We need a small servo motor with connectors for builders of packaging and pick-and-place machines, whose short axes start and stop all shift. It should give 0.49 N m at stall, 1.58 N m peak, 7000 rpm and 0.27 kW, with no holding brake. The 460 V class drive has a 650 V DC bus and gives 2 A continuous or 7 A for 2 s, crest values. It reads a 5 V, 2000-line incremental encoder with index and commutation signals, and must be warned if the windings overheat. Rotor inertia has to stay under 0.2 kg cm².

The face is IEC 60072: pilot 40 j6 by 2.5 mm, M5 screws on a 63 mm circle put in from the motor side, and a 9 k6 by 20 mm shaft with a 3 x 3 x 14 key and an M3 centre thread. Hubs up to 25 mm across seat on a shaft shoulder level with the mounting face. Expect 150 N of belt pull 10 mm in front of that face and 50 N of thrust inward, with 20,000 h from the bearings at full speed. Motors sit in rows at 65 mm pitch. Keep within 150 mm behind the face, 110 mm high over the connectors, and 1.5 kg. Customers have M23 quick-lock cables, 9-pole power and 17-pole feedback, and want them to leave to the front or the rear. It runs indoors at up to 40 °C, IP50, on an aluminium plate without a fan.

We'll build 6,000 a year on our own motor lines, so tooling is fine if it pays back over a few years. It's a mid-priced product: cost matters, but not ahead of reliability. We have machining, presses, winding, moulding, sheet metal, welding and painting in house or nearby, and regular suppliers for castings, forgings, extrusions, sintered parts, electronics and catalogue items.

# The design

The difficult pair of requirements is 1.58 N m of peak torque with less than 0.2 kg cm² of rotor inertia. I start with the rotor and let the body follow from it and from the fixed mounting face.

**Torque without inertia**

Torque goes with rotor diameter squared times length, inertia with diameter to the fourth times length. So the rotor should be slim and long. I take 23.6 mm over the magnets and a 50.75 mm stack. As a solid steel cylinder with its two end rings (56.75 mm long, 0.19 kg), that is ½ x 0.19 x 0.0118² = 0.13 kg cm², or about 0.14 with the rest of the shaft. A stack half as long needs 1.41 times the diameter for the same torque, and the inertia doubles to about 0.27. That fails.

I choose eight poles and twelve tooth coils. At 7000 rpm the supply is 467 Hz, so I take 0.35 mm electrical steel, whose loss there is still to be worked out. With an estimated 0.24 mWb in each tooth, the 3 mm teeth run at 0.24 mWb / (3 x 50.75 mm²) = 1.6 T. The yoke carries a little over half of that flux and runs near 1 T. Four poles would about double the yoke flux and saturate it, and a thicker yoke would take room from the copper or the housing wall.

Each coil has 52 turns of 0.40 mm wire, which fills the slot once a winding needle's 1.5 mm gap is left between neighbours. Four coils in series give 208 turns a phase, so torque per crest ampere is 1.5 x 4 pole pairs x 208 x 0.24 mWb = 0.30 N m, say 0.29. Stall needs 1.7 A and the peak about 5.8 A with some saturation. Magnets 50 K warmer are 6 % weaker and make it 1.8 and 6.1 A, against the drive's 2 and 7 A. Back EMF at 7000 rpm is about 250 V crest between lines, well below the 650 V bus.

Surface magnets suit a low-inertia rotor, but they must not fly off. Each weighs 2.85 g, which at 7000 rpm pulls 0.00285 x 0.0108 x 733² = 17 N. Epoxy holds them at 0.1 MPa, where a warm bond bears several, ribs on the core locate them, and a 0.2 mm glass band closes over them. That makes the rotor 24 mm across in a 25 mm bore: 0.5 mm of running gap. Twelve slots and eight poles cog every 15°, so I build the core as two packs set 7.5° apart. One lamination serves both, because its bore tab stands 3.75° off a pole and the second pack is simply turned over.

**Holding the rotor**

Belt pull acts 16.2 mm ahead of the front bearing's middle, and the bearings are 80.3 mm apart. The rear one sees 150 x 16.2 / 80.3 = 30 N, the front one 180 N. A 6001 in front also takes the 70 N of a preload spring, so its equivalent load is 0.56 x 180 + 1.95 x 70 = 237 N. With a capacity of about 5.1 kN, (5100 / 237)³ million turns is about 24,000 h at 7000 rpm. Its 12 mm journal also gives the 9 mm shaft end its shoulder in the mounting face. Behind sits a 608: at 22 mm outside it passes through the stator bore on the finished rotor, which a second 6001 would not. Under 70 N of spring load it still comes out at about 30,000 h.

That spring pushes the rotor forward against the flange's bearing shoulder. Since 70 N exceeds the 50 N of thrust, the rotor does not shift under load. Circlips on both rings of the front bearing catch anything harder.

The shaft is C45. Its weakest place in bending is the 8.7 mm grinding relief at the shoulder: 150 N x 10 mm / 64.6 mm³ = 23 MPa, or 70 with a notch factor of 3, against about 250 for C45 in rotating bending.

**A 55 mm body around fixed screws**

The M5 screws lie 22.3 mm off centre each way, so a 55 mm square just covers their heads. They go in from behind, so the housing's corners must be cut away there; 39.5 mm gives room for screw and key. The relief leaves 2.9 mm of wall beside the 47 mm stator.

One die-cast body with its flange looks cheaper, but it would need draft over a long bore, and cast skin would be machined away where the shrink fit stretches the wall. I use a 6063-T6 extrusion, sawn and bored, between a die-cast flange and a die-cast rear housing. Castings should earn their dies there, with pockets, bosses and windows that would otherwise be milled 6,000 times a year. Spigots centre the joints, dowels clock them and O-rings seal them.

The stator is 0.08 mm larger than its bore and drops into the housing heated to 180 °C, which opens the bore by 0.18 mm. An 80 K rise in service takes back about 0.04 mm. The blank may reach 47.14 mm as its die wears. That strains the aluminium by up to 0.3 %, some 205 MPa, and 6063-T6 may yield at 170. Before release the blanks must be held to about 47.11 mm, or the bore opened as the die wears; the largest blanks then need a trial.

**Encoder and cables**

Between front bearing and encoder the aluminium outgrows the steel shaft by about 91 x 11.5e-6 x 80 = 0.08 mm. A bearingless encoder with a 0.1 mm disc gap could not hold that gap. I buy a hollow-shaft unit with its own bearings and a spring tether that follows the shaft. A flat on the shaft, in line with the core's groove, sets the commutation tracks roughly; slots in the tether trim 7° each way.

The two M23 elbows stand side by side over the rear housing, 28.6 mm apart. One behind the other, the front one would stand over the stator stack, where no lead can rise. Each swings 180° outward, from front to rear.

A ring board on 24 moulded-in pins joins the coils and forms the star point, which avoids hand-spliced end turns. Phase leads go through windows in the bearing wall and up the power connector's neck; the earth lead runs from bare metal in the rear housing. Leads without a plug lie in a loop beside the encoder, with slack to lift a connector hood 30 mm. The encoder lead has a keyed plug.

Three thermal pills in series, one on each phase, trip at 140 °C. They are too slow for a peak, but 2 s at 6.1 A warms the copper only about 17 K, or 33 K in one phase at standstill, and the drive ends it there.

**Building and servicing it**

The bonded stator stack gets its liners and moulded end insulators, is wound, wedged, connected and potted, then shrunk into the housing. Core packs and brass balancing rings are pressed on the shaft before any magnet is laid. The banded, balanced rotor takes its rear bearing and the flange with the front one, and goes in from the front. Rear housing, encoder, connectors and cover follow.

Four screws open the cover to the encoder. The flange screws sit in the mounting face, so the motor must come off the machine for a front bearing. A burnt winding means a new stator and housing.

**Check against the brief**

- Face, shaft end, 25 mm hub: met; the flange opening is 26 mm.
- Peak torque, speed: met by calculation (6.1 of 7 A, 250 of 650 V), to be tested. Stall torque, 0.27 kW, continuous current: not shown yet. 1.8 of 2 A rests on an estimated flux; if the measured back EMF is low, the coils need more turns of thinner wire, since the slots are full. Stall makes about 25 W of copper heat, and the rise on a plate at 40 °C decides the continuous rating.
- Inertia: met, about 0.14 kg cm².
- Belt pull and thrust: met. Bearing fatigue life: met for each bearing taken alone, with little in hand at the front (about 24,000 h, or 20,000 h with a 77 N spring, which must be its upper limit); the chance that either of the two fails first is higher, and the pair reaches only about 14,000 h. If the buyer means the pair, the front needs a larger bearing, such as a 6201. Grease life at 7000 rpm to be tested.
- Length: met, 127.4 mm to the cover screws and 133.3 mm with a connector facing the rear.
- Height: met, 95.5 of 110 mm. Pitch: met, 55 mm wide, but an elbow sweeps 57 mm from the motor's centreline, so it must be turned before the next motor goes in.
- Mass: met, estimated at 1.2 to 1.3 of 1.5 kg.
- Encoder, overheating signal: met, 2000 lines with index and commutation at 5 V, and the 140 °C pills.
- M23 cables: met to the rear, but missed to the front as drawn: the connector's mouth is only 51 mm behind the mounting face, so the machine's plate must end below the plug. Moving the connectors back gains at most 150 - 133.3 = 16.7 mm, too little for a plug and the bend of its cable, so before release the buyer must say whether the customers' plates end that low.
- IP50: to be tested. Only the bearing's own seal guards the shaft; I leave out a lip seal to save drag, so this motor is not for wet places.
- Mid-range cost, payback of the tools: not costed; both need suppliers' quotes.

design.py (build123d, millimetres) builds the pieces and their assembly, and ends with product, the parts list, where each made piece names the folder of its shop programs. Its other words: bodies: what moves as one, the first standing still; joins: how the copies of a body hold; joints: a tree, each at 0 in the pose drawn; holds_by: the pair that keeps a setting, or hand, or load; flexible: thin and springy; stops: copies that meet at the end of a range; cables: drawn only; order: each copy with the way it comes from, and how far; show: about six seconds of the product at work; stands: false if it is held, hung or bolted down; mounted: what a wall, door or bench holds; part_of: the larger machine; in_place: wound, tied or threaded where it sits; yearly: how many are made in a year; spec: the ratings, loads, sizes and flows of such a product; drives: what moves each axis; tools: tool points with their payload; tolerances: datums, sizes and fits that matter, by piece. Part 1 of 2:

FILE: design.py
"""Low-inertia AC servo motor: frame 63, 8 poles, 460 V, 0.49 N m, 7000 rpm, 2000-line encoder, no brake.

Pieces on the motor's axis are drawn with z along the shaft, toward the cover, and y up.
A station (..._AT) is a distance behind the mounting face.
"""
from functools import cache
from math import cos, hypot, radians, sin, tan

from build123d import *


# ---- Body
SIDE, CORNER_R = 55, 4
HALF = SIDE / 2
FLANGE_T, HOUSING_L, REAR_L, COVER_L = 9, 69, 30, 17
HOUSING_AT = FLANGE_T
REAR_AT = HOUSING_AT + HOUSING_L
COVER_AT = REAR_AT + REAR_L
LEAD_IN, STOCK = 0.5, 0.5  # chamfer on bores and spigots; machining stock on castings
DRAFT_OUT = 1
CAST_R = 0.8  # inside corners of castings
PITCH = {2.5: 0.45, 3: 0.5}  # ISO metric coarse
TAP_DRILL = {2.5: 2.05, 3: 2.5}
CLEARANCE = {2.5: 2.9, 3: 3.4}
HEAD_D = {2.5: 4.5, 3: 5.5}  # ISO 4762
WASHER_T, LOCK_WASHER_T = 0.5, 0.4  # sealing and plain washers, earth screw's washer
DRILL_POINT, MOUTH = 140, 0.2  # carbide drills; chamfer on tapped mouths

# ---- Spigots, each with an O-ring of 1 mm cord, and the dowels that clock them
SPIGOT_L, SPIGOT_PLAY = 4, 0.03
FRONT_FIT_D, REAR_FIT_D = 46, 49.5
CORD, SEAL_GROOVE_W, SEAL_GROOVE_DEPTH, SEAL_LAND = 1, 1.3, 0.75, 1.2
DOWEL_D, DOWEL_L, DOWEL_DEPTH = 2.5, 6, 3.6
DOWEL_TIGHT_D, DOWEL_FREE_D = 2.48, 2.6  # in the stator housing, and in what it clocks
FRONT_DOWEL, REAR_DOWEL = (24.3, 14), (23, -23)

# ---- Flange: IEC 60072 face, pilot 40 j6, four holes for M5 on a circle of 63
PILOT_D, PILOT_H = 40, 2.5
BOLT_CIRCLE, MOUNT_HOLE_D = 63, 5.8
SPOT_FACE_D, SPOT_FACE_DEPTH, MOUNT_CHAMFER = 9, 0.3, 0.4
OPENING_D = 26  # a hub of up to 25 passes it to the shaft's shoulder
HUB_D, FLANGE_RING_D, POCKETS, POCKET_ARC, POCKET_FLOOR_AT = 34, 41.5, 4, 70, 2
FLANGE_SCREWS = [(x, y) for x in (-13.6, 13.6) for y in (-23.3, 23.3)]
HOUSING_SCREW_L, HEAD_BORE_D, HEAD_BORE_DEPTH = 12, 6, 3.5
FACE_POCKET_R, FACE_POCKET_W, FACE_POCKET_DEPTH, FACE_POCKET_ARCS = 23.6, 3.2, 6.5, (94, 34)
FACE_CORES, FACE_CORE_D, FACE_CORE_DEPTH = [(x, y) for x in (-24, 24) for y in (-16, 16)], 3.5, 3.5

# ---- Bearings: 6001 between shoulders and circlips in the flange, 608 floating under a wave spring
FRONT_BEARING, FRONT_BEARING_AT = (12, 28, 8), 2.2  # bore, outside, width
REAR_BEARING, REAR_BEARING_AT = (8, 22, 7), 83
FRONT_BEARING_END = FRONT_BEARING_AT + FRONT_BEARING[2]
CLIP_T, CLIP_GROOVE_D, CLIP_GROOVE_W = 1, 11.5, 1.1  # DIN 471
BORE_CLIP_T, BORE_GROOVE_D, BORE_GROOVE_W = 1.2, 29.4, 1.3  # DIN 472
# the spring's 70 N keep the rotor forward against the rated thrust of 50 N
SPRING_OD, SPRING_ID, SPRING_T, SPRING_ROOM, SPRING_PRESS = 21.6, 16.6, 0.3, 1.5, 0.1
SPRING_AT = REAR_BEARING_AT + REAR_BEARING[2]

# ---- Stator housing
RELIEF_L, RELIEF_EDGE, RELIEF_R = 39.5, 16.8, 6.3
GROOVE, GROOVE_EDGE_R = [(0, 6), (2, 9.2), (2, 10), (0, 11.7)], 0.5  # depth, height above the axis
EXTRUDED_BORE = 45
HOUSING_SCREWS = [(-21.5, 17.2), (21.5, 17.2), (-17.2, -21.5), (17.2, -21.5)]
HOUSING_THREAD = 7.5

# ---- Stator: 12 tooth coils in star, 145 bonded laminations in a stack of 2 inches
SLOTS, LAMINATIONS, LAMINATION_T, STACK_AT = 12, 145, 0.35, 20.5
STACK_L = LAMINATIONS * LAMINATION_T
STACK_END = STACK_AT + STACK_L
STATOR_D, STATOR_BORE, SHRINK_FIT = 47, 25, 0.08
STATOR_LIMITS = [-0.015, 0.06]  # of the blank's diameter, which grows as its carbide die wears
SLOT_ANGLE = 360 / SLOTS
STATOR_TURN = -SLOT_ANGLE / 4  # brings the phase leads under their window; angles in the stator count from there
# a pin in the housing's underside, at the mouth of the bore, guides the stack's notch all the way in
STATOR_KEY_L, STATOR_KEY_X, STATOR_KEY_AT = 5, -3, 69.5
KEY_NOTCH_W, KEY_NOTCH_FLOOR, KEY_NOTCH_L, KEY_NOTCH_R = DOWEL_D + 0.2, 22.3, 1.6, 0.3
TOOTH_W, TOOTH_TIP_R, SLOT_FLOOR_R, SLOT_MOUTH, SLOT_FILLET = 3, 13.5, 20.9, 1.6, 0.5
# the liners cover the tooth tips and stand a cuff out of the stack; a wedge of the same film shuts each slot
LINER_T, LINER_CUFF, WEDGE_PLAY = 0.35, 2.5, 0.15
CAP_OD, CAP_ID, CAP_WALL_T, CAP_H, CAP_GUARD_W, CAP_GUARD_H = 44.8, 25.1, 1.1, 7, 4.8, 2.5
CROWN_R = 0.8  # the rounded back of each insulator's tooth, above the cuff, that the wire bends over
COIL_FROM_R, COIL_TO_R, NEEDLE_GAP, WIRE_D = TOOTH_TIP_R + 2 * LINER_T, 20, 1.5, 0.46

# ---- Terminals, measured from the stack's end: two pins behind each tooth, moulded into the wall of the rear insulator
POST_R, POST_FROM, POST_TOP, BOARD_SEAT = 20.1, 2.8, 6.1, 7.2
TERMINAL_R, TERMINAL_ANGLE, TERMINAL_D, TERMINAL_L, TERMINAL_DEPTH = 21.1, SLOT_ANGLE / 4, 0.7, 5.7, 2.5
WRAP_BORE = TERMINAL_D + 0.04  # the wire's wraps lie round a pin with room for the solder
LUG_ANGLES, LUG_W, LUG_H, LUG_FROM_R = (0, 210, 270), 2, 2.1, 21.4

# ---- Connection board and thermal switch
BOARD_AT = STACK_END + BOARD_SEAT
BOARD_ID, BOARD_T, LUG_PLAY, COIL_PAD_HOLE, LEAD_PAD_HOLE = 26.4, 1.6, 0.15, 1, 1.1
FIRST_COIL_ANGLE, LEAD_PAD_R = 120, 19.3
POTTING_R, POTTING_END, POTTING_EDGE = 22.7, REAR_AT + 3.5, 1
LEAD_ANGLES = {phase: FIRST_COIL_ANGLE + k * SLOT_ANGLE - TERMINAL_ANGLE for k, phase in enumerate("UVW")}
SENSOR_SIZE, SENSOR_R, SENSOR_LINK_R, SENSOR_LINK_Z = (3.6, 3, 1.5), 16.3, 14, 5.9  # three pills and the wire between them
SWITCH_ANGLE, SWITCH_NOTCH_W, SWITCH_NOTCH_R, SWITCH_LEAN = 67.5, 3.2, 15.2, 26  # where its two leads lean out past the board

# ---- Rotor: two bonded packs, the second turned over, so that their rows of 8 magnets are skewed by half a cogging period
POLES, SKEW, CORE_D, CORE_BORE, CORE_PRESS = 8, 7.5, 19.4, 12, 0.03
CORE_BORE_LIMITS = [-0.035, 0.015]  # of the punched bore, which shrinks as its carbide punch wears
CORE_TAB_R, CORE_TAB_PLAY, CORE_GROOVE_R = 5, 0.1, 4.8  # a tab in each lamination's bore runs in a groove of the shaft
RIB_W, RIB_H, RIB_EDGE_R, MAGNET_T, GLUE_LINE, BAND_T = 1, 0.6, 0.2, 2.1, 0.03, 0.2
ROW, MAGNET_END_PLAY = LAMINATIONS // 2, 0.4
MAGNET_L = ROW * LAMINATION_T - MAGNET_END_PLAY
MAGNET_OD = CORE_D + 2 * MAGNET_T
MAGNET_ROWS = [(STACK_AT, -SKEW / 2), (STACK_END - MAGNET_L, SKEW / 2)]  # station, turn
RING_T = 3

# ---- Shaft: IEC end 9 k6 x 20 with its shoulder in the mounting face, key DIN 6885 A 3 x 3 x 14, centre thread M3
SHAFT_END_D, SHAFT_END_L, COLLAR_D, REAR_STEP_D, STUB_D = 9, 20, 15, 11, 6
CORE_SEAT_AT, CORE_SEAT_END = STACK_AT - RING_T, STACK_END + RING_T + 1
STUB_AT, SHAFT_TAIL_AT, SHAFT_CHAMFER, SEAT_OVERSIZE = 91, 114.5, 0.4, 0.008
STUB_FLAT_R, STUB_FLAT_L = 2.5, 6  # in line with the core's groove, it clocks the encoder's disc to the magnets
CENTRE_D, RUN_OUT_W, RUN_OUT_DEPTH = 3.8, 1.1, 0.15  # centres and grinding reliefs
KEY_W, KEY_L, KEY_AT, KEYSEAT_DEPTH, SHAFT_THREAD, TAIL_THREAD = 3, 14, -10, 1.8, 9, 6
KEYSEAT_W = KEY_W - 0.02  # P9

# ---- Rear housing, measured from its front face
REAR_DRAFT, TOP_EDGE_R = 0.6, 1.4
TOP_STOCK = 0.6  # machining stock on the connector face
RECESS_FIT_D, WALL_FROM, WALL_T, ROOM_SIDE, ROOM_R, ROOM_DRAFT = 46.4, 4, 2.4, 49.8, 2.5, 1.2
SCREW_SEAT, SCREW_SEAT_D = 6.1, 5.7  # spot faces of the housing screws
ROOF, ROOF_TO, ROOF_RIB_W, CORNER_RIB_W, RIB_T = 21.6, 26.6, 5, 12.5, 2
SCREW_BOSS_D, ENCODER_BOSS_D, BOSS_CORE_D, BOSS_CORE_DEPTH = 5.8, 5.2, 3.8, 8.5
BOSS_CORES = [(-19, 23.6), (19, 23.6), (-23.2, -18), (23.2, -18)]
BOSS_D, ENCODER_SEAT, SHAFT_HOLE_D = 28, 19, 15
WINDOW_FROM_R, WINDOW_TO_R, SPOKE_W, WINDOW_CORNER_R = 14.5, 21.3, 7.2, 1.5
EARTH_Y, EARTH_SEAT, EARTH_SCREW_L, EARTH_THREAD = 17, 15, 6, 6.2
EARTH_LUG_T, LUG_REACH, LUG_BARREL_D, EARTH_LUG_ANGLE = 0.6, 8.5, 2.6, 200
ENCODER_SCREW_R, ENCODER_THREAD = 20, 6
CONNECTOR_AT, CONNECTOR_SPACING, BASE_SCREW_PITCH = 92.3, 28.6, 19.8
SEAT_R, SEAT_CUT_W, SEAT_CUT_ARC = 18, 8, 20
LEAD_HOLE_D, LEAD_HOLE_DEPTH, BASE_SCREW_L, BASE_THREAD, COVER_THREAD = 10, 9, 6, 3.9, 8.1
GROMMET_L, GROMMET_WALL, GROMMET_PLAY = 6, 0.8, 0.05

# ---- Cover
COVER_SIDE = SIDE - 2 * REAR_L * tan(radians(REAR_DRAFT))
COVER_SCREWS = [(-18, 22.5), (18, 22.5), (-22.5, -18), (22.5, -18)]
COVER_EDGE_R, PANEL_AF, PANEL_H, PANEL_R, PANEL_GAP = 0.8, 47, 1.2, 11, (10.6, 12.4)
COVER_TOP_T, COVER_SCREW_L, COVER_BOSS_D = 2.2, 25, 6.4
GASKET_SIDE, GASKET_R, GASKET_T, GASKET_HOLE_D = 52.8, 4.1, 1, 3.2
GASKET_ROOM, GASKET_PLAY = 0.8, 0.1  # its recess, inside the rim that the cover is screwed onto
GASKET_SEAT = REAR_L - GASKET_ROOM
TAB_W, TAB_T, TAB_H, TAB_PLAY = 5, 2, 2.8, 0.25

# ---- Encoder, measured from its seat: it rides on the shaft in bearings of its own, and a spring tether keeps it from turning
ENCODER_AT = REAR_AT + ENCODER_SEAT
ENCODER_D, ENCODER_AF, ENCODER_FROM, ENCODER_L, HUB_OD, DISC_D, DISC_Z, PCB_Z, PCB_T = 35, 33.6, 2.5, 21, 10, 28, 12.2, 14.5, 1.2
ENCODER_BEARING, ENCODER_BEARING_Z = (HUB_OD, 15, 4), (ENCODER_FROM, 7)
TETHER_T, TETHER_Z, TETHER_OD, TETHER_ID, TETHER_FOOT_W, TRIM = 0.3, 1.2, 31, 23, 10.4, 7  # TRIM: degrees each way in its slots
HUB_END_T, HUB_SCREW_L = 3, 8
PLUG_ANGLE, PLUG_WAYS, PLUG_PITCH, PLUG_FROM_R, PLUG_TO_R, SOCKET_H, PLUG_BARB = 45, 11, 1.25, 9, 14.5, 4, 0.35

# ---- Connectors: M23 x 1 quick-lock receptacles; origin under the base, mouth toward -x
BASE_SIDE, BASE_EAR_T, BASE_H, COLLAR_H, SCALLOP_R, BASE_RISE_X = 25.7, 2.8, 10.7, 12.9, 2.9, -4.6
ELBOW_D, ELBOW_FROM, BARREL_Z, HOOD_L, PAD_H = 25.6, 13.3, 26.7, 24.3, 13.8
MITRE_RISE, MITRE_STEP_Z, MITRE_STEP_X = 2.2, 7.3, 8.2
HOOD_GROOVES = [(26, 0), (41, 3), (55, 3), (70, -6), (-36, -12)]  # angle above the level, x of the rear end
HOOD_D, GROOVE_FROM, FLAT_X, FLAT_L, FLAT_AF, SEAM_W = 26.2, 21.5, -11.8, 5.4, 24.6, 0.3
HOOD_SCREW_X, THREAD_D, THREAD_ROOT_D, BARREL_AF, BARREL_L, THREAD_FROM = 9.3, 23, 21.8, 21.4, 41, 27.3
HOOD_SCREW_L = 10
NECK_D, NECK_H, PASSAGE_D, SWIVEL_SEAL_Z, BASE_SEAL_D, BASE_CORD = 20, 17.5, 15, 14.7, 17, 1.5
STOP_R, STOP_ARC, STOP_FROM, SWIVEL, SWIVEL_PLAY, SLEEVE_D = 11.2, 16, 16.3, 180, 0.1, 21
INSERT_D, INSERT_FROM, INSERT_TO, PIN_FROM, PIN_TO, BEAD_W, BEAD_H = 18, 22, 31, 19, 38, 1.5, 0.4

# ---- Leads
POWER_LEAD_D, SIGNAL_LEAD_D = 1.5, 0.9  # AWG 22 and AWG 28, PTFE
# those without a plug lie in a loop beside the encoder: x, y of the leg out, x, y of the leg back, and the station where it rises to its connector
LOOP_AT, SPREAD_FROM, SPREAD_TO = 114, 87.5, 92
POWER_LOOPS = {"A": ((-4.8, 18.7), (-14.7, 18.5), 95), "B": ((-20.5, 7.5), (-14.4, 15.5), 90), "C": ((-18.5, 6.5), (-12.2, 14.3), 93.5),
               "D": ((-22.4, 8.8), (-16.7, 17), 92.3)}
SWITCH_LOOPS = {13: ((21.2, 7), (21.2, 13), 90.4), 14: ((22.6, 8), (22.6, 14), 89.3)}

UP, DOWN = (Align.CENTER, Align.CENTER, Align.MIN), (Align.CENTER, Align.CENTER, Align.MAX)


def polar(r, angle):
    return r * cos(radians(angle)), r * sin(radians(angle))


def slope(angle):
    return tan(radians(angle))


MOUNT_HOLES = [polar(BOLT_CIRCLE / 2, 45 + 90 * k) for k in range(4)]
ENCODER_SCREWS = [(-ENCODER_SCREW_R, 0), (ENCODER_SCREW_R, 0)]
BASE_SCREWS = [(i * BASE_SCREW_PITCH / 2, j * BASE_SCREW_PITCH / 2) for i in (-1, 1) for j in (-1, 1)]
CONNECTOR_SIDES = (-CONNECTOR_SPACING / 2, CONNECTOR_SPACING / 2)  # power, feedback
LEAD_HOLES = [(side, CONNECTOR_AT - REAR_AT) for side in CONNECTOR_SIDES]  # x, z on the rear housing's top face
BASE_HOLES = [(x + dx, z + dz) for x, z in LEAD_HOLES for dx, dz in BASE_SCREWS]
POWER_PINS = {name: polar(5.2, a) for name, a in zip("ABCD", (345, 295, 245, 195))}
SPARE_PINS = [polar(5.6, a) for a in (30, 70, 110, 150)] + [(0, 1)]
SIGNAL_PINS = {k + 1: polar(6.2, 90 + k * 360 / 11) for k in range(11)} | {k + 12: polar(3.1, 90 + k * 72) for k in range(5)} | {17: (0, 0)}


# ======== Features that several pieces share

def revolved(outline, mode=Mode.ADD, plane=Plane.XZ, axis=Axis.Z):
    """Adds or cuts the body of revolution of an (r, z) outline."""
    with BuildSketch(plane) as section:
        Polygon(*outline, align=None)
    return revolve(section.sketch, axis, mode=mode)


def arc_slot(r, start, arc, width, mode=Mode.ADD):
    """Adds a slot along an arc about the origin to the sketch."""
    with BuildLine(mode=Mode.PRIVATE) as middle:
        CenterArc((0, 0), r, start, arc)
    SlotArc(middle.line.edge(), width, mode=mode)


def level(edge, z):
    return all(abs((edge @ t).Z - z) < 0.001 for t in (0, 0.5))


def facing(z, way):
    """The plane at z whose normal points out of the piece: up (1) or down (-1)."""
    return Plane((0, 0, z), (1, 0, 0), (0, 0, way))


def spots(points, z, way):
    return [Plane((x, y, z), (1, 0, 0), (0, 0, way)) for x, y in points]


def drill_depth(size, thread):
    """Full-diameter depth of the drilled hole under a blind thread."""
    return round(thread + 2 * PITCH[size], 1)


def blind_holes(planes, d, depth, mouth_d, thread_d=None, thread=0):
    """Drilled holes with a chamfered mouth and the drill's point; the thread is plain, at its major diameter."""
    r, top = d / 2, (thread_d or d) / 2
    wall = [(top, -thread), (r, -thread)] if thread else []
    outline = [(0, 0), (mouth_d / 2, 0), (top, top - mouth_d / 2), *wall, (r, -depth), (0, -depth - r / slope(DRILL_POINT / 2))]
    with BuildPart() as hole:
        revolved(outline)
    add([plane * hole.part for plane in planes], mode=Mode.SUBTRACT)


def tapped_holes(planes, size, thread):
    blind_holes(planes, TAP_DRILL[size], drill_depth(size, thread), size + 2 * MOUTH, size, thread)


def tight_dowel_hole(point, z, way):
    blind_holes(spots([point], z, way), DOWEL_D - 0.2, DOWEL_DEPTH + 1, DOWEL_D + 2 * MOUTH, DOWEL_TIGHT_D, DOWEL_DEPTH)


def free_dowel_hole(point, z, way):
    blind_holes(spots([point], z, way), DOWEL_FREE_D, DOWEL_DEPTH, DOWEL_FREE_D + 2 * MOUTH)


def spigot_outline(fit_d, z, way):
    """(r, z) from a spigot's root to its tip, with the O-ring groove and the lead-in."""
    r, root = (fit_d - SPIGOT_PLAY) / 2, fit_d / 2 - SEAL_GROOVE_DEPTH
    steps = [(r, 0), (r, SEAL_LAND), (root, SEAL_LAND), (root, SEAL_LAND + SEAL_GROOVE_W), (r, SEAL_LAND + SEAL_GROOVE_W),
             (r, SPIGOT_L - LEAD_IN), (r - LEAD_IN, SPIGOT_L)]
    return [(radius, z + way * along) for radius, along in steps]


def turn_spigot(fit_d, z, way):
    """Cuts a joint face and its spigot out of the casting."""
    outline = spigot_outline(fit_d, z, way)
    tip, clear = z + way * SPIGOT_L, z + way * (SPIGOT_L + 2)
    revolved([(SIDE, z), *outline, (0, tip), (0, clear), (SIDE, clear)], Mode.SUBTRACT)


# ======== Housings

@cache
def flange_casting():
    parting, tip, front = FLANGE_T + STOCK, FLANGE_T + SPIGOT_L + STOCK, -PILOT_H - STOCK
    pilot, spigot, seat, opening = PILOT_D / 2 + STOCK, FRONT_FIT_D / 2 + STOCK, FRONT_BEARING[1] / 2 - STOCK, OPENING_D / 2 - STOCK
    pocket_w = (FLANGE_RING_D - HUB_D) / 2
    with BuildPart() as casting:
        with BuildSketch(facing(parting, -1)):
            RectangleRounded(SIDE, SIDE, CORNER_R)
        extrude(amount=parting + STOCK, taper=DRAFT_OUT)
        revolved([(0, front), (pilot, front), (pilot + 0.3, 0), (spigot + 0.3, parting), (spigot, tip), (0, tip)])
        # cored opening and bearing seat
        revolved([(0, front), (opening + 0.1, front), (opening - 0.2, POCKET_FLOOR_AT / 2), (opening, FRONT_BEARING_AT + 0.4),
                  (seat - 0.3, FRONT_BEARING_AT + 0.4), (seat + 0.2, tip), (0, tip)], Mode.SUBTRACT)
        # pockets between the hub and the spigot, with ribs between them
        with BuildSketch(Plane.XY.offset(tip)):
            for k in range(POCKETS):
                arc_slot(HUB_D / 2 + pocket_w / 2, k * 360 / POCKETS - POCKET_ARC / 2, POCKET_ARC, pocket_w)
        extrude(amount=POCKET_FLOOR_AT - tip, taper=3, mode=Mode.SUBTRACT)
        # the mounting face is cored between the flange screws; all screw holes are cored undersize
        with BuildSketch(Plane.XY.offset(-STOCK)):
            for angle, arc in zip(range(0, 360, 90), 2 * FACE_POCKET_ARCS):
                arc_slot(FACE_POCKET_R, angle - arc / 2, arc, FACE_POCKET_W)
        extrude(amount=FACE_POCKET_DEPTH, taper=4, mode=Mode.SUBTRACT)
        fillet([edge for edge in casting.edges() for z in (POCKET_FLOOR_AT, FACE_POCKET_DEPTH - STOCK) if level(edge, z)], CAST_R)
        for points, d, end in ((MOUNT_HOLES, MOUNT_HOLE_D, parting), (FLANGE_SCREWS, CLEARANCE[3], parting), (FACE_CORES, FACE_CORE_D, FACE_CORE_DEPTH)):
            with Locations(*[(x, y, -STOCK) for x, y in points]):
                Cone(d / 2 - 0.25, d / 2 - 0.5, end + STOCK, align=UP, mode=Mode.SUBTRACT)
    return casting.part


def flange_bore():
    """(r, z) of the turned bore, from the hub's face by the bearing's shoulder to the pilot's face."""
    seat, opening, hub = FRONT_BEARING[1] / 2, OPENING_D / 2, FLANGE_T + SPIGOT_L
    return [(seat + LEAD_IN, hub), (seat, hub - LEAD_IN), (seat, FRONT_BEARING_AT), (opening, FRONT_BEARING_AT),
            (opening, LEAD_IN - PILOT_H), (opening + LEAD_IN, -PILOT_H)]


def make_flange():
    front = -PILOT_H
    with BuildPart() as flange:
        add(flange_casting())
        revolved([(SIDE, 0), (PILOT_D / 2, 0), (PILOT_D / 2, front + LEAD_IN), (PILOT_D / 2 - LEAD_IN, front), (0, front),
                  (0, front - 2), (SIDE, front - 2)], Mode.SUBTRACT)
        turn_spigot(FRONT_FIT_D, FLANGE_T, 1)
        revolved([(0, FLANGE_T + SPIGOT_L), *flange_bore(), (0, front)], Mode.SUBTRACT)
        with Locations((0, 0, FRONT_BEARING_END)):
            Cylinder(BORE_GROOVE_D / 2, BORE_GROOVE_W, align=UP, mode=Mode.SUBTRACT)
        with Locations(*spots(MOUNT_HOLES, FLANGE_T, 1)):
            CounterBoreHole(MOUNT_HOLE_D / 2, SPOT_FACE_D / 2, SPOT_FACE_DEPTH)
        with Locations(*spots(MOUNT_HOLES, FLANGE_T - SPOT_FACE_DEPTH, 1)):
            Cone(MOUNT_HOLE_D / 2, MOUNT_HOLE_D / 2 + MOUNT_CHAMFER, MOUNT_CHAMFER, align=DOWN, mode=Mode.SUBTRACT)
        with Locations(*spots(FLANGE_SCREWS, 0, -1)):
            CounterBoreHole(CLEARANCE[3] / 2, HEAD_BORE_D / 2, HEAD_BORE_DEPTH)
        free_dowel_hole(FRONT_DOWEL, FLANGE_T, 1)
    return flange.part


def housing_profile():
    """The extruded section: a square tube with two grooves in each side."""
    with BuildSketch() as profile:
        RectangleRounded(SIDE, SIDE, CORNER_R)
        for i in (-1, 1):
            for j in (-1, 1):
                Polygon(*[(i * (HALF - depth), j * y) for depth, y in GROOVE][::i * j], align=None, mode=Mode.SUBTRACT)
        fillet(profile.vertices().filter_by(lambda v: abs(v.Y) < RELIEF_EDGE), GROOVE_EDGE_R)
        Circle(EXTRUDED_BORE / 2, mode=Mode.SUBTRACT)
    return profile.sketch


def housing_bore():
    """(r, z) of the bore from the rear face: spigot seat, stator seat, stator shoulder, front seat."""
    rear, stator, front = REAR_FIT_D / 2, STATOR_D / 2, FRONT_FIT_D / 2
    step, shoulder = HOUSING_L - SPIGOT_L - LEAD_IN, STACK_AT - HOUSING_AT
    return [(rear + LEAD_IN, HOUSING_L), (rear, HOUSING_L - 2 * LEAD_IN), (rear, step), (stator + LEAD_IN, step), (stator, step - 2 * LEAD_IN),
            (stator, shoulder), (front, shoulder), (front, 2 * LEAD_IN), (front + LEAD_IN, 0)]


def make_stator_housing():
    with BuildPart() as housing:
        extrude(housing_profile(), HOUSING_L)
        revolved([(0, HOUSING_L), *housing_bore(), (0, 0)], Mode.SUBTRACT)
        # corner reliefs, for the mounting screws and their key
        with BuildSketch():
            with GridLocations(2 * RELIEF_EDGE + HALF, 2 * RELIEF_EDGE + HALF, 2, 2):
                RectangleRounded(HALF, HALF, RELIEF_R)
        extrude(amount=RELIEF_L, mode=Mode.SUBTRACT)
        tapped_holes(spots(FLANGE_SCREWS, 0, -1), 3, HOUSING_THREAD)
        tapped_holes(spots(HOUSING_SCREWS, HOUSING_L, 1), 3, HOUSING_THREAD)
        tight_dowel_hole(FRONT_DOWEL, 0, -1)
        tight_dowel_hole(REAR_DOWEL, HOUSING_L, 1)
        underside = Plane((STATOR_KEY_X, -HALF, STATOR_KEY_AT - HOUSING_AT), (1, 0, 0), (0, -1, 0))
        blind_holes([underside], DOWEL_TIGHT_D, STATOR_KEY_L, DOWEL_D + 2 * MOUTH)
    return housing.part


def cover_bosses(d, mode=Mode.ADD):
    """Adds to the sketch a boss from the nearest wall to each cover screw."""
    for x, y in COVER_SCREWS:
        with Locations(Pos(x, y) * Rot(0, 0, 90 if y > 0 else 180 * (x < 0)) * Pos(d / 2, 0)):
            SlotCenterToCenter(d, d, mode=mode)


def drafted_room(z, depth, boss_d):
    """The room under the cover, from the joint at z: a drafted square, less the bosses."""
    with BuildPart() as room:
        with BuildSketch(Plane.XY.offset(z)):
            RectangleRounded(ROOM_SIDE, ROOM_SIDE, ROOM_R)
        extrude(amount=depth, taper=ROOM_DRAFT)
        with BuildSketch(Plane.XY.offset(z)):
            cover_bosses(boss_d)
        extrude(amount=depth, taper=-ROOM_DRAFT, mode=Mode.SUBTRACT)
    return room.part


def rear_room():
    """What the ejector die forms: the room, less all that stands on its floor."""
    floor, boss, boss_top = WALL_FROM + WALL_T, BOSS_D / 2, ENCODER_SEAT + STOCK
    with BuildPart() as room:
        add(drafted_room(REAR_L + STOCK, floor - REAR_L - STOCK, SCREW_BOSS_D))
        revolved([(0, floor), (boss + 1, floor), (boss, floor + 1), (boss - 0.5, boss_top), (0, boss_top)], Mode.SUBTRACT)
        # ribs under the roof take the connector screws; the outer ones reach to the bosses beside them
        with BuildSketch(Plane.XY.offset(ROOF_TO)):
            for x in {x for x, _ in BASE_HOLES}:
                with Locations((x, ROOF)):
                    RectangleRounded(CORNER_RIB_W if abs(x) > CONNECTOR_SPACING / 2 else ROOF_RIB_W, HALF - ROOF, 1.8, align=(Align.CENTER, Align.MIN))
        extrude(amount=floor - ROOF_TO, taper=-ROOM_DRAFT, mode=Mode.SUBTRACT)
        # bosses of the encoder's screws, tied in by a rib, and the earth boss
        with BuildSketch(Plane.XY.offset(boss_top)):
            Rectangle(SIDE, RIB_T)
        extrude(amount=floor - boss_top, taper=-2, mode=Mode.SUBTRACT)
        with Locations(*[(x, y, floor) for x, y in ENCODER_SCREWS]):
            Cone(ENCODER_BOSS_D / 2 + (boss_top - floor) * slope(2), ENCODER_BOSS_D / 2, boss_top - floor, align=UP, mode=Mode.SUBTRACT)
        with BuildSketch(Plane.XY.offset(EARTH_SEAT)):
            with Locations((0, EARTH_Y - 2)):
                SlotCenterToCenter(4, SCREW_BOSS_D, rotation=90)
        extrude(amount=floor - EARTH_SEAT, taper=-2, mode=Mode.SUBTRACT)
        fillet(room.edges().group_by(Axis.Z)[0], CAST_R)
    return room.part


def on_top(points):
    return [Plane((x, HALF, z), (1, 0, 0), (0, 1, 0)) for x, z in points]


def lead_hole_pins(reach=2 * TOP_STOCK):
    """The drafted holes under the connectors, with a flared mouth that spares the leads."""
    r, flare = LEAD_HOLE_D / 2, LEAD_HOLE_D / 2 + LEAD_IN + TOP_STOCK
    with BuildPart() as pin:
        revolved([(0, -LEAD_HOLE_DEPTH), (r - LEAD_HOLE_DEPTH * slope(2), -LEAD_HOLE_DEPTH), (r, -LEAD_IN), (flare, TOP_STOCK), (flare, reach), (0, reach)])
    return [plane * pin.part for plane in on_top(LEAD_HOLES)]


@cache
def rear_casting():
    front, floor, boss_top = -SPIGOT_L - STOCK, WALL_FROM + WALL_T, ENCODER_SEAT + STOCK
    spigot, recess, seat, hole = REAR_FIT_D / 2 + STOCK, RECESS_FIT_D / 2, REAR_BEARING[1] / 2 - STOCK, SHAFT_HOLE_D / 2
    spring_floor = SPRING_AT + SPRING_ROOM - REAR_AT - 0.4
    with BuildPart() as casting:
        with BuildSketch(Plane.XY.offset(-STOCK)) as outline:
            with Locations((0, TOP_STOCK / 2)):
                Rectangle(SIDE, SIDE + TOP_STOCK)
            fillet(outline.vertices().group_by(Axis.Y)[0], CORNER_R)
            fillet(outline.vertices().group_by(Axis.Y)[-1], TOP_EDGE_R)
        extrude(amount=REAR_L + 2 * STOCK, taper=REAR_DRAFT)
        revolved([(0, front), (spigot, front), (spigot + 0.3, -STOCK), (0, -STOCK)])
        add(rear_room(), mode=Mode.SUBTRACT)
        # front recess over the connection board, the cored bearing seat, and windows for the phase and thermal leads
        revolved([(0, front), (recess + 0.1, front), (recess - 0.2, WALL_FROM - 1.3), (recess - 1.5, WALL_FROM), (seat + 0.2, WALL_FROM), (seat - 0.3, spring_floor),
                  (hole - 0.4, spring_floor), (hole - 0.8, boss_top), (0, boss_top)], Mode.SUBTRACT)
        with BuildSketch(Plane.XY.offset(floor + CAST_R)) as windows:
            Circle(WINDOW_TO_R)
            Circle(WINDOW_FROM_R, mode=Mode.SUBTRACT)
            Rectangle(SPOKE_W, SIDE, mode=Mode.SUBTRACT)
            with Locations((0, SPOKE_W / 2)):
                Rectangle(SIDE, SIDE, align=(Align.CENTER, Align.MAX), mode=Mode.SUBTRACT)
            fillet(windows.vertices(), WINDOW_CORNER_R)
        extrude(amount=-WALL_T - CAST_R, taper=3, mode=Mode.SUBTRACT)
        # the cover screws' bosses are cored from the front
        with Locations(*[(x, y, -STOCK) for x, y in BOSS_CORES]):
            Cone(BOSS_CORE_D / 2, BOSS_CORE_D / 2 - BOSS_CORE_DEPTH * slope(2.5), BOSS_CORE_DEPTH, align=UP, mode=Mode.SUBTRACT)
        add(lead_hole_pins(), mode=Mode.SUBTRACT)
    return casting.part


def rear_bore():
    """(r, z) of the turned bore, from the wall's face: bearing seat, spring seat, shaft hole."""
    seat, floor = REAR_BEARING[1] / 2, SPRING_AT + SPRING_ROOM - REAR_AT
    return [(seat + LEAD_IN, WALL_FROM), (seat, WALL_FROM + LEAD_IN), (seat, floor), (SHAFT_HOLE_D / 2, floor), (SHAFT_HOLE_D / 2, ENCODER_SEAT)]


def make_rear_housing():
    with BuildPart() as housing:
        add(rear_casting())
        turn_spigot(REAR_FIT_D, 0, -1)
        revolved([(0, WALL_FROM), *rear_bore(), (0, ENCODER_SEAT)], Mode.SUBTRACT)
        split(bisect_by=Plane.XY.offset(REAR_L), keep=Keep.BOTTOM)
        with BuildSketch(Plane.XY.offset(GASKET_SEAT)):
            RectangleRounded(GASKET_SIDE + 2 * GASKET_PLAY, GASKET_SIDE + 2 * GASKET_PLAY, GASKET_R + GASKET_PLAY)
        extrude(amount=GASKET_T, mode=Mode.SUBTRACT)
        # encoder seat: the bearing boss, its ribs and the two screw bosses in one plane
        with BuildSketch(Plane.XY.offset(ENCODER_SEAT)):
            Circle(SEAT_R)
            for side in (0, 180):
                arc_slot(ENCODER_SCREW_R, side - SEAT_CUT_ARC / 2, SEAT_CUT_ARC, SEAT_CUT_W)
        extrude(amount=2, mode=Mode.SUBTRACT)
        # connector face
        split(bisect_by=Plane((0, HALF, 0), (1, 0, 0), (0, 1, 0)), keep=Keep.BOTTOM)
        tapped_holes(on_top(BASE_HOLES), 2.5, BASE_THREAD)
        with Locations(*spots(HOUSING_SCREWS, SCREW_SEAT + 2, 1)):
            CounterBoreHole(CLEARANCE[3] / 2, SCREW_SEAT_D / 2, 2, SCREW_SEAT + 2)
        tapped_holes(spots(COVER_SCREWS, GASKET_SEAT, 1), 3, COVER_THREAD)
        tapped_holes(spots(ENCODER_SCREWS, ENCODER_SEAT, 1), 2.5, ENCODER_THREAD)
        tapped_holes(spots([(0, EARTH_Y)], EARTH_SEAT, 1), 3, EARTH_THREAD)
        free_dowel_hole(REAR_DOWEL, 0, -1)
    return housing.part


def make_cover():
    roof = COVER_L - COVER_TOP_T
    with BuildPart() as cover:
        with BuildSketch():
            RectangleRounded(COVER_SIDE, COVER_SIDE, CORNER_R)
        extrude(amount=COVER_L, taper=DRAFT_OUT)
        fillet(cover.edges().group_by(Axis.Z)[-1], COVER_EDGE_R)
        # raised panel: an octagon in two fields
        with BuildSketch(Plane.XY.offset(COVER_L)) as panel:
            far, near, (below, above) = PANEL_AF / 2, PANEL_AF / 2 * slope(22.5), PANEL_GAP
            Polygon((-far, below), (-far, -near), (-near, -far), (near, -far), (far, -near), (far, below), align=None)
            Polygon((above - far - near, above), (far + near - above, above), (near, far), (-near, far), align=None)
            for y, r in ((-far, PANEL_R), (-near, PANEL_R), (far, PANEL_R), (below, CORNER_R), (above, COVER_EDGE_R)):
                fillet(panel.vertices().filter_by(lambda v: abs(v.Y - y) < 0.001), r)
        extrude(amount=PANEL_H, taper=15)
        add(drafted_room(0, roof, COVER_BOSS_D), mode=Mode.SUBTRACT)
        fillet([edge for edge in cover.edges() if level(edge, roof)], CAST_R)
        # four tabs, on ribs inside the walls, centre the cover in the rear housing
        face, back = ROOM_SIDE / 2 - TAB_PLAY, ROOM_SIDE / 2 - TAB_PLAY - TAB_T
        with BuildPart(mode=Mode.PRIVATE) as tab:
            with BuildSketch(Plane.XZ):
                Polygon((back, -TAB_H), (face - 0.4, -TAB_H), (face - 0.05, -TAB_H / 2), (face, 0), (face + 1, 0), (face + 1, roof), (back - 0.7, roof), align=None)
            extrude(amount=TAB_W, both=True)
            with BuildSketch(Plane.YZ):
                Polygon((-TAB_W / 2, -TAB_H), (TAB_W / 2, -TAB_H), (TAB_W / 2 + 0.7, roof), (-TAB_W / 2 - 0.7, roof), align=None)
            extrude(amount=HALF, mode=Mode.INTERSECT)
        with PolarLocations(0, 4):
            add(tab.part)
        with Locations(*COVER_SCREWS):
            Cone(CLEARANCE[3] / 2 + 0.4, CLEARANCE[3] / 2, COVER_L, align=UP, mode=Mode.SUBTRACT)
    return cover.part


def make_cover_gasket():
    with BuildPart() as gasket:
        with BuildSketch():
            RectangleRounded(GASKET_SIDE, GASKET_SIDE, GASKET_R)
            RectangleRounded(ROOM_SIDE, ROOM_SIDE, ROOM_R, mode=Mode.SUBTRACT)
            cover_bosses(COVER_BOSS_D)
            RectangleRounded(GASKET_SIDE, GASKET_SIDE, GASKET_R, mode=Mode.INTERSECT)
            with Locations(*COVER_SCREWS):
                Circle(GASKET_HOLE_D / 2, mode=Mode.SUBTRACT)
        extrude(amount=GASKET_T)
    return gasket.part


# ======== Rotor

def shaft_steps():
    """(diameter, from, to) of each step, from the output end to the encoder stub."""
    return [(SHAFT_END_D + SEAT_OVERSIZE, -SHAFT_END_L, 0), (FRONT_BEARING[0] + SEAT_OVERSIZE, 0, FRONT_BEARING_END),
            (COLLAR_D, FRONT_BEARING_END, CORE_SEAT_AT), (CORE_BORE + CORE_PRESS, CORE_SEAT_AT, CORE_SEAT_END), (REAR_STEP_D, CORE_SEAT_END, REAR_BEARING_AT),
            (REAR_BEARING[0] + SEAT_OVERSIZE, REAR_BEARING_AT, STUB_AT), (STUB_D - 0.01, STUB_AT, SHAFT_TAIL_AT)]


def shaft_grooves():
    """(diameter, from, to) of the circlip's groove, and of a relief at the shoulder of each ground seat."""
    end, journal, _, core, _, rear_journal, stub = shaft_steps()
    root = lambda d: round(d) - 2 * RUN_OUT_DEPTH
    return [(CLIP_GROOVE_D, FRONT_BEARING_AT - CLIP_GROOVE_W, FRONT_BEARING_AT), *[(root(d), to - RUN_OUT_W, to) for d, _, to in (end, journal)],
            *[(root(d), start, start + RUN_OUT_W) for d, start, _ in (stub, rear_journal, core)]]


def make_shaft():
    steps = shaft_steps()
    with BuildPart() as shaft:
        revolved([(0, -SHAFT_END_L), *[(d / 2, z) for d, *ends in steps for z in ends], (0, SHAFT_TAIL_AT)])
        lead_ins = [(d, start) for d, start, _ in steps[:2]] + [(d, end) for d, _, end in steps[3:]]
        chamfer([edge for edge in shaft.edges().filter_by(GeomType.CIRCLE)
                 if any(abs(edge.radius - d / 2) + abs(edge.arc_center.Z - z) < 0.01 for d, z in lead_ins)], SHAFT_CHAMFER)
        for d, start, stop in shaft_grooves():
            revolved([(d / 2, start), (COLLAR_D, start), (COLLAR_D, stop), (d / 2, stop)], Mode.SUBTRACT)
        with BuildSketch(Plane((0, SHAFT_END_D / 2 - KEYSEAT_DEPTH, KEY_AT), (0, 0, 1), (0, 1, 0))):
            SlotOverall(KEY_L, KEYSEAT_W)
        extrude(amount=KEY_W, mode=Mode.SUBTRACT)
        # the core's groove runs out over the rear step, where it takes each pack's tab before the press fit grips
        with BuildSketch(Plane((0, CORE_GROOVE_R, (STACK_AT + REAR_BEARING_AT) / 2), (0, 0, 1), (0, 1, 0))):
            SlotCenterToCenter(REAR_BEARING_AT - STACK_AT, KEY_W)
        extrude(amount=KEY_W, mode=Mode.SUBTRACT)
        with Locations((0, STUB_FLAT_R, SHAFT_TAIL_AT)):
            Box(STUB_D, STUB_D, STUB_FLAT_L, align=(Align.CENTER, Align.MIN, Align.MAX), mode=Mode.SUBTRACT)
        blind_holes([facing(-SHAFT_END_L, -1)], TAP_DRILL[3], drill_depth(3, SHAFT_THREAD), CENTRE_D, 3, SHAFT_THREAD)
        blind_holes([facing(SHAFT_TAIL_AT, 1)], TAP_DRILL[3], drill_depth(3, TAIL_THREAD), CENTRE_D, 3, TAIL_THREAD)
    return shaft.part


def make_rotor_lamination():
    with BuildPart() as lamination:
        with BuildSketch():
            Circle(CORE_D / 2)
            with PolarLocations(CORE_D / 2, POLES, 180 / POLES):
                RectangleRounded(2 * RIB_H, RIB_W, RIB_EDGE_R)
            Circle(CORE_BORE / 2, mode=Mode.SUBTRACT)
            # the tab in the bore stands half the skew off a pole
            with Locations(Rot(0, 0, SKEW / 2) * Pos(0, CORE_TAB_R)):
                RectangleRounded(KEY_W - CORE_TAB_PLAY, KEY_W, RIB_EDGE_R, align=(Align.CENTER, Align.MIN))
        extrude(amount=LAMINATION_T)
    return lamination.part


def make_balance_ring():
    with BuildPart() as ring:
        Cylinder(MAGNET_OD / 2, RING_T, align=UP)
        Hole(CORE_BORE / 2)
        chamfer(ring.edges().filter_by(GeomType.CIRCLE), SHAFT_CHAMFER)  # the holes drilled in balancing each rotor are left out
    return ring.part


def make_magnet():
    with BuildPart() as magnet:
        with BuildSketch():
            Polygon((0, 0), polar(MAGNET_OD, -180 / POLES), polar(MAGNET_OD, 180 / POLES), align=None)
            with PolarLocations(MAGNET_OD / 2, 2, -180 / POLES, 360 / POLES, endpoint=True):
                Rectangle(MAGNET_OD, RIB_W + 0.1, mode=Mode.SUBTRACT)
            Circle(MAGNET_OD / 2, mode=Mode.INTERSECT)
            Circle(CORE_D / 2 + GLUE_LINE, mode=Mode.SUBTRACT)
        extrude(amount=MAGNET_L)
    return magnet.part


def make_rotor_band():
    with BuildPart() as band:
        Cylinder(MAGNET_OD / 2 + BAND_T, STACK_L, align=UP)
        Hole(MAGNET_OD / 2)
    return band.part


def make_key():
    with BuildPart() as key:
        with BuildSketch(Plane((0, 0, 0), (0, 0, 1), (0, 1, 0))):
            SlotOverall(KEY_L, KEY_W)
        extrude(amount=KEY_W)
        chamfer(key.edges().group_by(Axis.Y)[0] + key.edges().group_by(Axis.Y)[-1], 0.2)
    return key.part


# ======== Stator

def slot_outline():
    """One slot, about the x axis: (x, y, fillet) from its mouth round by the floor and back."""
    half = SLOT_ANGLE / 2
    beside_tooth = lambda r, off: (r * cos(radians(half)) + off * sin(radians(half)), r * sin(radians(half)) - off * cos(radians(half)))
    tip = beside_tooth(TOOTH_TIP_R, TOOTH_W / 2)
    floor = (SLOT_FLOOR_R, tip[1] + (SLOT_FLOOR_R - tip[0]) * slope(half))
    mouth = (tip[0] + (tip[1] - SLOT_MOUTH / 2) * slope(half), SLOT_MOUTH / 2)
    side = [(STATOR_BORE / 2 - 1, SLOT_MOUTH / 2, 0), (*mouth, 0), (*tip, SLOT_FILLET), (*floor, SLOT_FILLET)]
    return [(x, -y, r) for x, y, r in side] + side[::-1]


def slot_sketch():
    corners = slot_outline()
    with BuildSketch() as slot:
        Polygon(*[c[:2] for c in corners], align=None)
        fillet([v for v in slot.vertices() if any(r and hypot(v.X - x, v.Y - y) < 0.01 for x, y, r in corners)], SLOT_FILLET)
    return slot.sketch


def slotted_ring(outside, inside):
    slot = slot_sketch()
    with BuildSketch() as ring:
        Circle(outside / 2)
        Circle(inside / 2, mode=Mode.SUBTRACT)
        with PolarLocations(0, SLOTS, SLOT_ANGLE / 2):
            add(slot, mode=Mode.SUBTRACT)
    return ring.sketch


def make_stator_lamination():
    with BuildPart() as lamination:
        extrude(slotted_ring(STATOR_D + SHRINK_FIT, STATOR_BORE), LAMINATION_T)
        with BuildSketch():
            with Locations(Rot(0, 0, -STATOR_TURN) * Pos(STATOR_KEY_X, -KEY_NOTCH_FLOOR)):
                RectangleRounded(KEY_NOTCH_W, KEY_NOTCH_L, KEY_NOTCH_R, align=(Align.CENTER, Align.MAX))
        extrude(amount=LAMINATION_T, mode=Mode.SUBTRACT)
    return lamination.part


def liner_section():
    """From the slot's mouth by tooth tip, tooth side and floor to the mouth again."""
    side = [(x, y) for x, y, _ in slot_outline()[1:-1]]
    with BuildSketch() as section:
        with BuildLine():
            FilletPolyline(*side, radius=SLOT_FILLET)
            offset(amount=LINER_T, side=Side.LEFT)
        make_face()
    return section.sketch


def make_slot_liner():
    with BuildPart() as liner:
        extrude(liner_section(), STACK_L / 2 + LINER_CUFF, both=True)
    return liner.part


def wedge_section():
    """A shallow roof that lies on both lips of the liner, under the coils."""
    half, edge = SLOT_ANGLE / 2, TOOTH_W / 2 + LINER_T + WEDGE_PLAY
    faces = []
    for r in (TOOTH_TIP_R + LINER_T, COIL_FROM_R):
        x, y, _ = Vector(r, edge).rotate(Axis.Z, -half)
        faces.append([(x, y), (r / cos(radians(half)), 0), (x, -y)])
    with BuildSketch() as section:
        Polygon(*faces[1], *faces[0][::-1], align=None)
    return section.sketch


def make_slot_wedge():
    with BuildPart() as wedge:
        extrude(wedge_section(), STACK_L / 2 + LINER_CUFF, both=True)
    return wedge.part


def insulator_teeth():
    """What both insulators share: a ring as high as the cuffs, and on each tooth a crown and a guard."""
    with BuildPart(mode=Mode.PRIVATE) as crown:
        with BuildSketch(Plane.YZ.offset(TOOTH_TIP_R)):
            RectangleRounded(TOOTH_W, LINER_CUFF + CROWN_R, CROWN_R, align=(Align.CENTER, Align.MIN))
        extrude(amount=CAP_OD / 2 - CAP_WALL_T / 2 - TOOTH_TIP_R)
    with BuildPart() as teeth:
        extrude(slotted_ring(CAP_OD, CAP_ID), LINER_CUFF)
        with PolarLocations(0, SLOTS):
            add(crown.part)
        # the guards keep the end turns out of the bore
        with BuildSketch(Plane.XY.offset(LINER_CUFF)):
            with PolarLocations((CAP_ID / 2 + TOOTH_TIP_R) / 2, SLOTS):
                Rectangle(TOOTH_TIP_R - CAP_ID / 2, CAP_GUARD_W)
        extrude(amount=CAP_GUARD_H)
    return teeth.part


def make_end_insulator():
    outer, inner, lean = CAP_OD / 2, CAP_OD / 2 - CAP_WALL_T, (CAP_H - LINER_CUFF) * slope(1)
    with BuildPart() as insulator:
        add(insulator_teeth())
        revolved([(inner, LINER_CUFF), (outer, LINER_CUFF), (outer - lean, CAP_H), (inner + lean, CAP_H)])
    return insulator.part


COIL_ANGLES = [FIRST_COIL_ANGLE + k * SLOT_ANGLE for k in range(SLOTS)]  # U, V, W, U, ...
TERMINALS = [polar(TERMINAL_R, a + side * TERMINAL_ANGLE) for a in COIL_ANGLES for side in (-1, 1)]  # start, finish, start, ...


def slot_cores():
    """The slots of the terminal insulator, up to its wall, which stands out over the liners."""
    with BuildPart() as cores:
        with BuildSketch():
            with PolarLocations(0, SLOTS, SLOT_ANGLE / 2):
                add(slot_sketch())
        extrude(amount=POST_FROM)
    return cores.part


def make_terminal_pin():
    """A waist keys it in the plastic; its point finds the board's hole."""
    r = TERMINAL_D / 2
    with BuildPart() as pin:
        revolved([(0, 0), (r, 0), (r, 0.6), (r - 0.1, 0.9), (r, 1.2), (r, TERMINAL_L - 0.4), (r - 0.2, TERMINAL_L), (0, TERMINAL_L)])
    return pin.part


def terminal_pins():
    return [Pos(x, y, POST_TOP - TERMINAL_DEPTH) * make_terminal_pin() for x, y in TERMINALS]


def make_terminal_insulator():
    with BuildPart() as insulator:
        add(insulator_teeth())
        with BuildSketch(Plane.XY.offset(LINER_CUFF)):
            Circle(CAP_OD / 2)
            RegularPolygon(POST_R, SLOTS, major_radius=False, rotation=SLOT_ANGLE / 2, mode=Mode.SUBTRACT)
        extrude(amount=POST_TOP - LINER_CUFF, taper=0.5)
        add(slot_cores(), mode=Mode.SUBTRACT)
        add(terminal_pins(), mode=Mode.SUBTRACT)
        # three unevenly spaced lugs carry the connection board above the wire wraps, and clock it
        for from_r, top in ((POST_R + 0.1, BOARD_SEAT), (LUG_FROM_R, BOARD_SEAT + LUG_H)):
            with BuildSketch(Plane.XY.offset(POST_TOP)):
                with Locations(*[Rot(0, 0, a) * Pos(from_r, 0) for a in LUG_ANGLES]):
                    Rectangle(CAP_OD / 2 - 0.1 - from_r, LUG_W, align=(Align.MIN, Align.CENTER))
            extrude(amount=top - POST_TOP)
    return insulator.part


def coil_build(r):
    """How thick the turns lie at r along the tooth, with the needle's gap left between two coils."""
    return r * slope(SLOT_ANGLE / 2) - NEEDLE_GAP / 2 / cos(radians(SLOT_ANGLE / 2)) - TOOTH_W / 2 - LINER_T


def wire(d, start, end, mode=Mode.ADD):
    """Adds or cuts a straight round wire."""
    way = Vector(end) - Vector(start)
    with Locations(Plane(start, z_dir=way)):
        Cylinder(d / 2, way.length, align=UP, mode=mode)

def make_coil():
    """52 turns round one tooth, which lies along x; its start and its finish are each wrapped twice round a pin."""
    core_w, core_l = TOOTH_W + 2 * LINER_T, STACK_L + 2 * (LINER_CUFF + CROWN_R)  # the turns are drawn as one solid
    build, wrap_z, wrap_r = coil_build(COIL_TO_R), STACK_L / 2 + POST_TOP, WRAP_BORE / 2
    tail_z, tail_r = wrap_z + 1.1 * WIRE_D, COIL_TO_R - 1
    with BuildPart() as coil:
        with BuildSketch(Plane((COIL_TO_R, 0, 0), (0, 1, 0), (-1, 0, 0))):
            RectangleRounded(core_w + 2 * build, core_l + 2 * build, build + CROWN_R)
        extrude(amount=COIL_TO_R - COIL_FROM_R, taper=SLOT_ANGLE / 2)
        with BuildSketch(Plane.YZ):
            RectangleRounded(core_w, core_l, CROWN_R)
        extrude(amount=STATOR_D, mode=Mode.SUBTRACT)
        for side in (-1, 1):
            x, y = polar(TERMINAL_R, side * TERMINAL_ANGLE)
            with BuildLine() as tail:
                FilletPolyline((x, y, tail_z), (tail_r, side, tail_z), (tail_r, side, core_l / 2 + 1), radius=WIRE_D)
            with BuildSketch(Plane(tail.line @ 0, z_dir=tail.line % 0)):
                Circle(WIRE_D / 2)
            sweep()
            with Locations((x, y, wrap_z)):
                Cylinder(wrap_r + WIRE_D, 2.2 * WIRE_D, align=UP)
                Cylinder(wrap_r, 2.2 * WIRE_D, align=UP, mode=Mode.SUBTRACT)
    return coil.part


def board_outline():
    """A ring with a notch inside for the thermal switch's leads, and one outside for each lug."""
    with BuildSketch() as outline:
        Circle(CAP_OD / 2)
        Circle(BOARD_ID / 2, mode=Mode.SUBTRACT)
        with Locations(Rot(0, 0, SWITCH_ANGLE) * Pos(SWITCH_NOTCH_R - 2, 0)):
            RectangleRounded(4, SWITCH_NOTCH_W, 0.5, mode=Mode.SUBTRACT)
        with Locations(*[Rot(0, 0, a) * Pos(LUG_FROM_R - 0.4 + 2, 0) for a in LUG_ANGLES]):
            RectangleRounded(4, LUG_W + 2 * LUG_PLAY, 0.5, mode=Mode.SUBTRACT)
    return outline.sketch


def make_connection_board():
    with BuildPart() as board:
        extrude(board_outline(), BOARD_T)
        with Locations(*TERMINALS):
            Hole(COIL_PAD_HOLE / 2)
        with Locations(*[polar(LEAD_PAD_R, a) for a in LEAD_ANGLES.values()]):
            Hole(LEAD_PAD_HOLE / 2)
    return board.part


def make_thermal_switch():
    """Three pills in series, each flat on the end turn of one phase's last coil; origin on the stack's end."""
    end_turn = LINER_CUFF + CROWN_R + coil_build(SENSOR_R)
    with BuildPart(mode=Mode.PRIVATE) as pill:
        with BuildSketch(Pos(SENSOR_R, 0, end_turn) * Rot(0, -SLOT_ANGLE / 2, 0)):
            RectangleRounded(*SENSOR_SIZE[:2], 1)
        extrude(amount=SENSOR_SIZE[2])
        wire(SIGNAL_LEAD_D - 0.1, (SENSOR_LINK_R, 0, SENSOR_LINK_Z), (SENSOR_R, 0, SENSOR_LINK_Z))
    with BuildPart() as switch:
        with BuildSketch(Plane.XZ.rotated((0, 0, COIL_ANGLES[-3] - 3))):
            with Locations((SENSOR_LINK_R, SENSOR_LINK_Z)):
                Circle(SIGNAL_LEAD_D / 2)
        revolve(axis=Axis.Z, revolution_arc=2 * (SLOT_ANGLE + 3))
        add([Rot(0, 0, a) * pill.part for a in COIL_ANGLES[-3:]])
    return switch.part


def switch_lead(side, at):
    """(x, y, station) in the stator of a point on one of the switch's two leads."""
    r = SENSOR_LINK_R - 0.9 + (at - STACK_END - SENSOR_LINK_Z) * slope(SWITCH_LEAN)
    return Vector(r, side * 0.6 * SIGNAL_LEAD_D, at).rotate(Axis.Z, SWITCH_ANGLE)


def station(at, turn=0, x=0, y=0, way=1):
    """The place of a piece on the motor's axis, or at x, y beside it; way -1 turns it end for end."""
    return Plane.YZ.location * Pos(0, HALF, at) * Pos(x, y) * Rot(0, 0, turn) * Rot(0, 90 - 90 * way, 0)


STATOR = station(0, STATOR_TURN)
STACK_MIDDLE = STACK_AT + STACK_L / 2
FRONT_END, REAR_END = Pos(0, 0, STACK_AT) * Rot(0, 180, 0), Pos(0, 0, STACK_END)
SLOT_PLACES = [Pos(0, 0, STACK_MIDDLE) * Rot(0, 0, a + SLOT_ANGLE / 2) for a in COIL_ANGLES]
COIL_PLACES = [Pos(0, 0, STACK_MIDDLE) * Rot(0, 0, a) for a in COIL_ANGLES]
TERMINAL_PLACES = [Pos(x, y, STACK_END + POST_TOP - TERMINAL_DEPTH) for x, y in TERMINALS]


def make_potting():
    """Resin, cast under vacuum round a mandrel in the bore, fills what the winding leaves free; it buries pins, board and the roots of the leads."""
    within = [(make_end_insulator, [FRONT_END]), (make_terminal_insulator, [REAR_END]), (make_slot_liner, SLOT_PLACES), (make_slot_wedge, SLOT_PLACES),
              (make_coil, COIL_PLACES), (make_thermal_switch, [REAR_END])]
    pieces = [[place * make() for place in places] for make, places in within]
    bore, wall, front, rim = CAP_ID / 2 + 0.1, CAP_OD / 2 - CAP_WALL_T + 0.2, STACK_AT - CAP_H, STACK_END + POST_TOP - 1
    with BuildPart() as resin:
        revolved([(bore, front), (wall, front), (wall, rim), (POTTING_R, rim), (POTTING_R, POTTING_END - POTTING_EDGE),
                  (POTTING_R - POTTING_EDGE, POTTING_END), (bore, POTTING_END)])
        extrude(Pos(0, 0, STACK_AT) * slotted_ring(STATOR_D, STATOR_BORE), STACK_L, mode=Mode.SUBTRACT)
        extrude(Pos(0, 0, BOARD_AT) * board_outline(), BOARD_T, mode=Mode.SUBTRACT)
        with Locations(*[(*polar(LEAD_PAD_R, angle), BOARD_AT + BOARD_T) for angle in LEAD_ANGLES.values()]):
            Cylinder(POWER_LEAD_D / 2, POTTING_END - BOARD_AT, align=UP, mode=Mode.SUBTRACT)
        with Locations(*TERMINAL_PLACES):
            Cylinder(COIL_PAD_HOLE / 2, TERMINAL_L, align=UP, mode=Mode.SUBTRACT)
            with Locations((0, 0, TERMINAL_DEPTH)):
                Cylinder(WRAP_BORE / 2 + WIRE_D + 0.1, BOARD_SEAT - POST_TOP, align=UP, mode=Mode.SUBTRACT)  # the wraps in their solder
        for kind in pieces:
            add(kind, mode=Mode.SUBTRACT)
        for side in (-1, 1):
            wire(SIGNAL_LEAD_D, switch_lead(side, STACK_END + SENSOR_LINK_Z), switch_lead(side, POTTING_END + 1), Mode.SUBTRACT)
    return resin.part


# ======== Standard parts

def make_bearing_ring(bearing, outer):
    """One ring of a sealed deep-groove bearing."""
    # the seals go with the outer ring, and so do balls and cage, as one torus
    bore, outside, width = bearing
    inner_r, outer_r, pitch_r, ball_r, edge, seal = bore / 2, outside / 2, (bore + outside) / 4, 0.145 * (outside - bore), 0.3, 0.9
    inner_land, outer_land = pitch_r - 0.62 * ball_r, pitch_r + 0.68 * ball_r
    with BuildPart() as ring:
        if outer:
            lip = inner_land + 0.05
            half = [(outer_land, seal), (lip, seal), (lip, edge), (outer_land, edge), (outer_land, 0), (outer_r - edge, 0), (outer_r, edge)]
        else:
            half = [(inner_r, edge), (inner_r + edge, 0), (inner_land, 0)]
        revolved(half + [(r, width - z) for r, z in half[::-1]])
        with Locations((0, 0, width / 2)):
            Torus(pitch_r, ball_r if outer else ball_r + 0.02, mode=Mode.ADD if outer else Mode.SUBTRACT)
    return ring.part


def make_circlip():
    r = CLIP_GROOVE_D / 2
    with BuildPart() as clip:
        with BuildSketch():
            with Locations((0, -0.4)):
                Circle(r + 1.3)
            with Locations((0, r + 1.2)):
                RectangleRounded(6.8, 3.6, 1.4)
                with GridLocations(3.8, 0, 2, 1):
                    Circle(0.85, mode=Mode.SUBTRACT)
                Rectangle(0.8, 5, mode=Mode.SUBTRACT)
            Circle(r, mode=Mode.SUBTRACT)
        extrude(amount=CLIP_T)
    return clip.part


def make_bore_circlip():
    r = BORE_GROOVE_D / 2
    with BuildPart() as clip:
        with BuildSketch():
            Circle(r)
            with Locations((0, 0.7)):
                Circle(r - 2.2, mode=Mode.SUBTRACT)
            with PolarLocations(r - 2.7, 2, 70, 40, endpoint=True):
                Circle(2.1)
                Circle(1, mode=Mode.SUBTRACT)
            with Locations((0, r)):
                Rectangle(4.6, r, mode=Mode.SUBTRACT)
        extrude(amount=BORE_CLIP_T)
    return clip.part
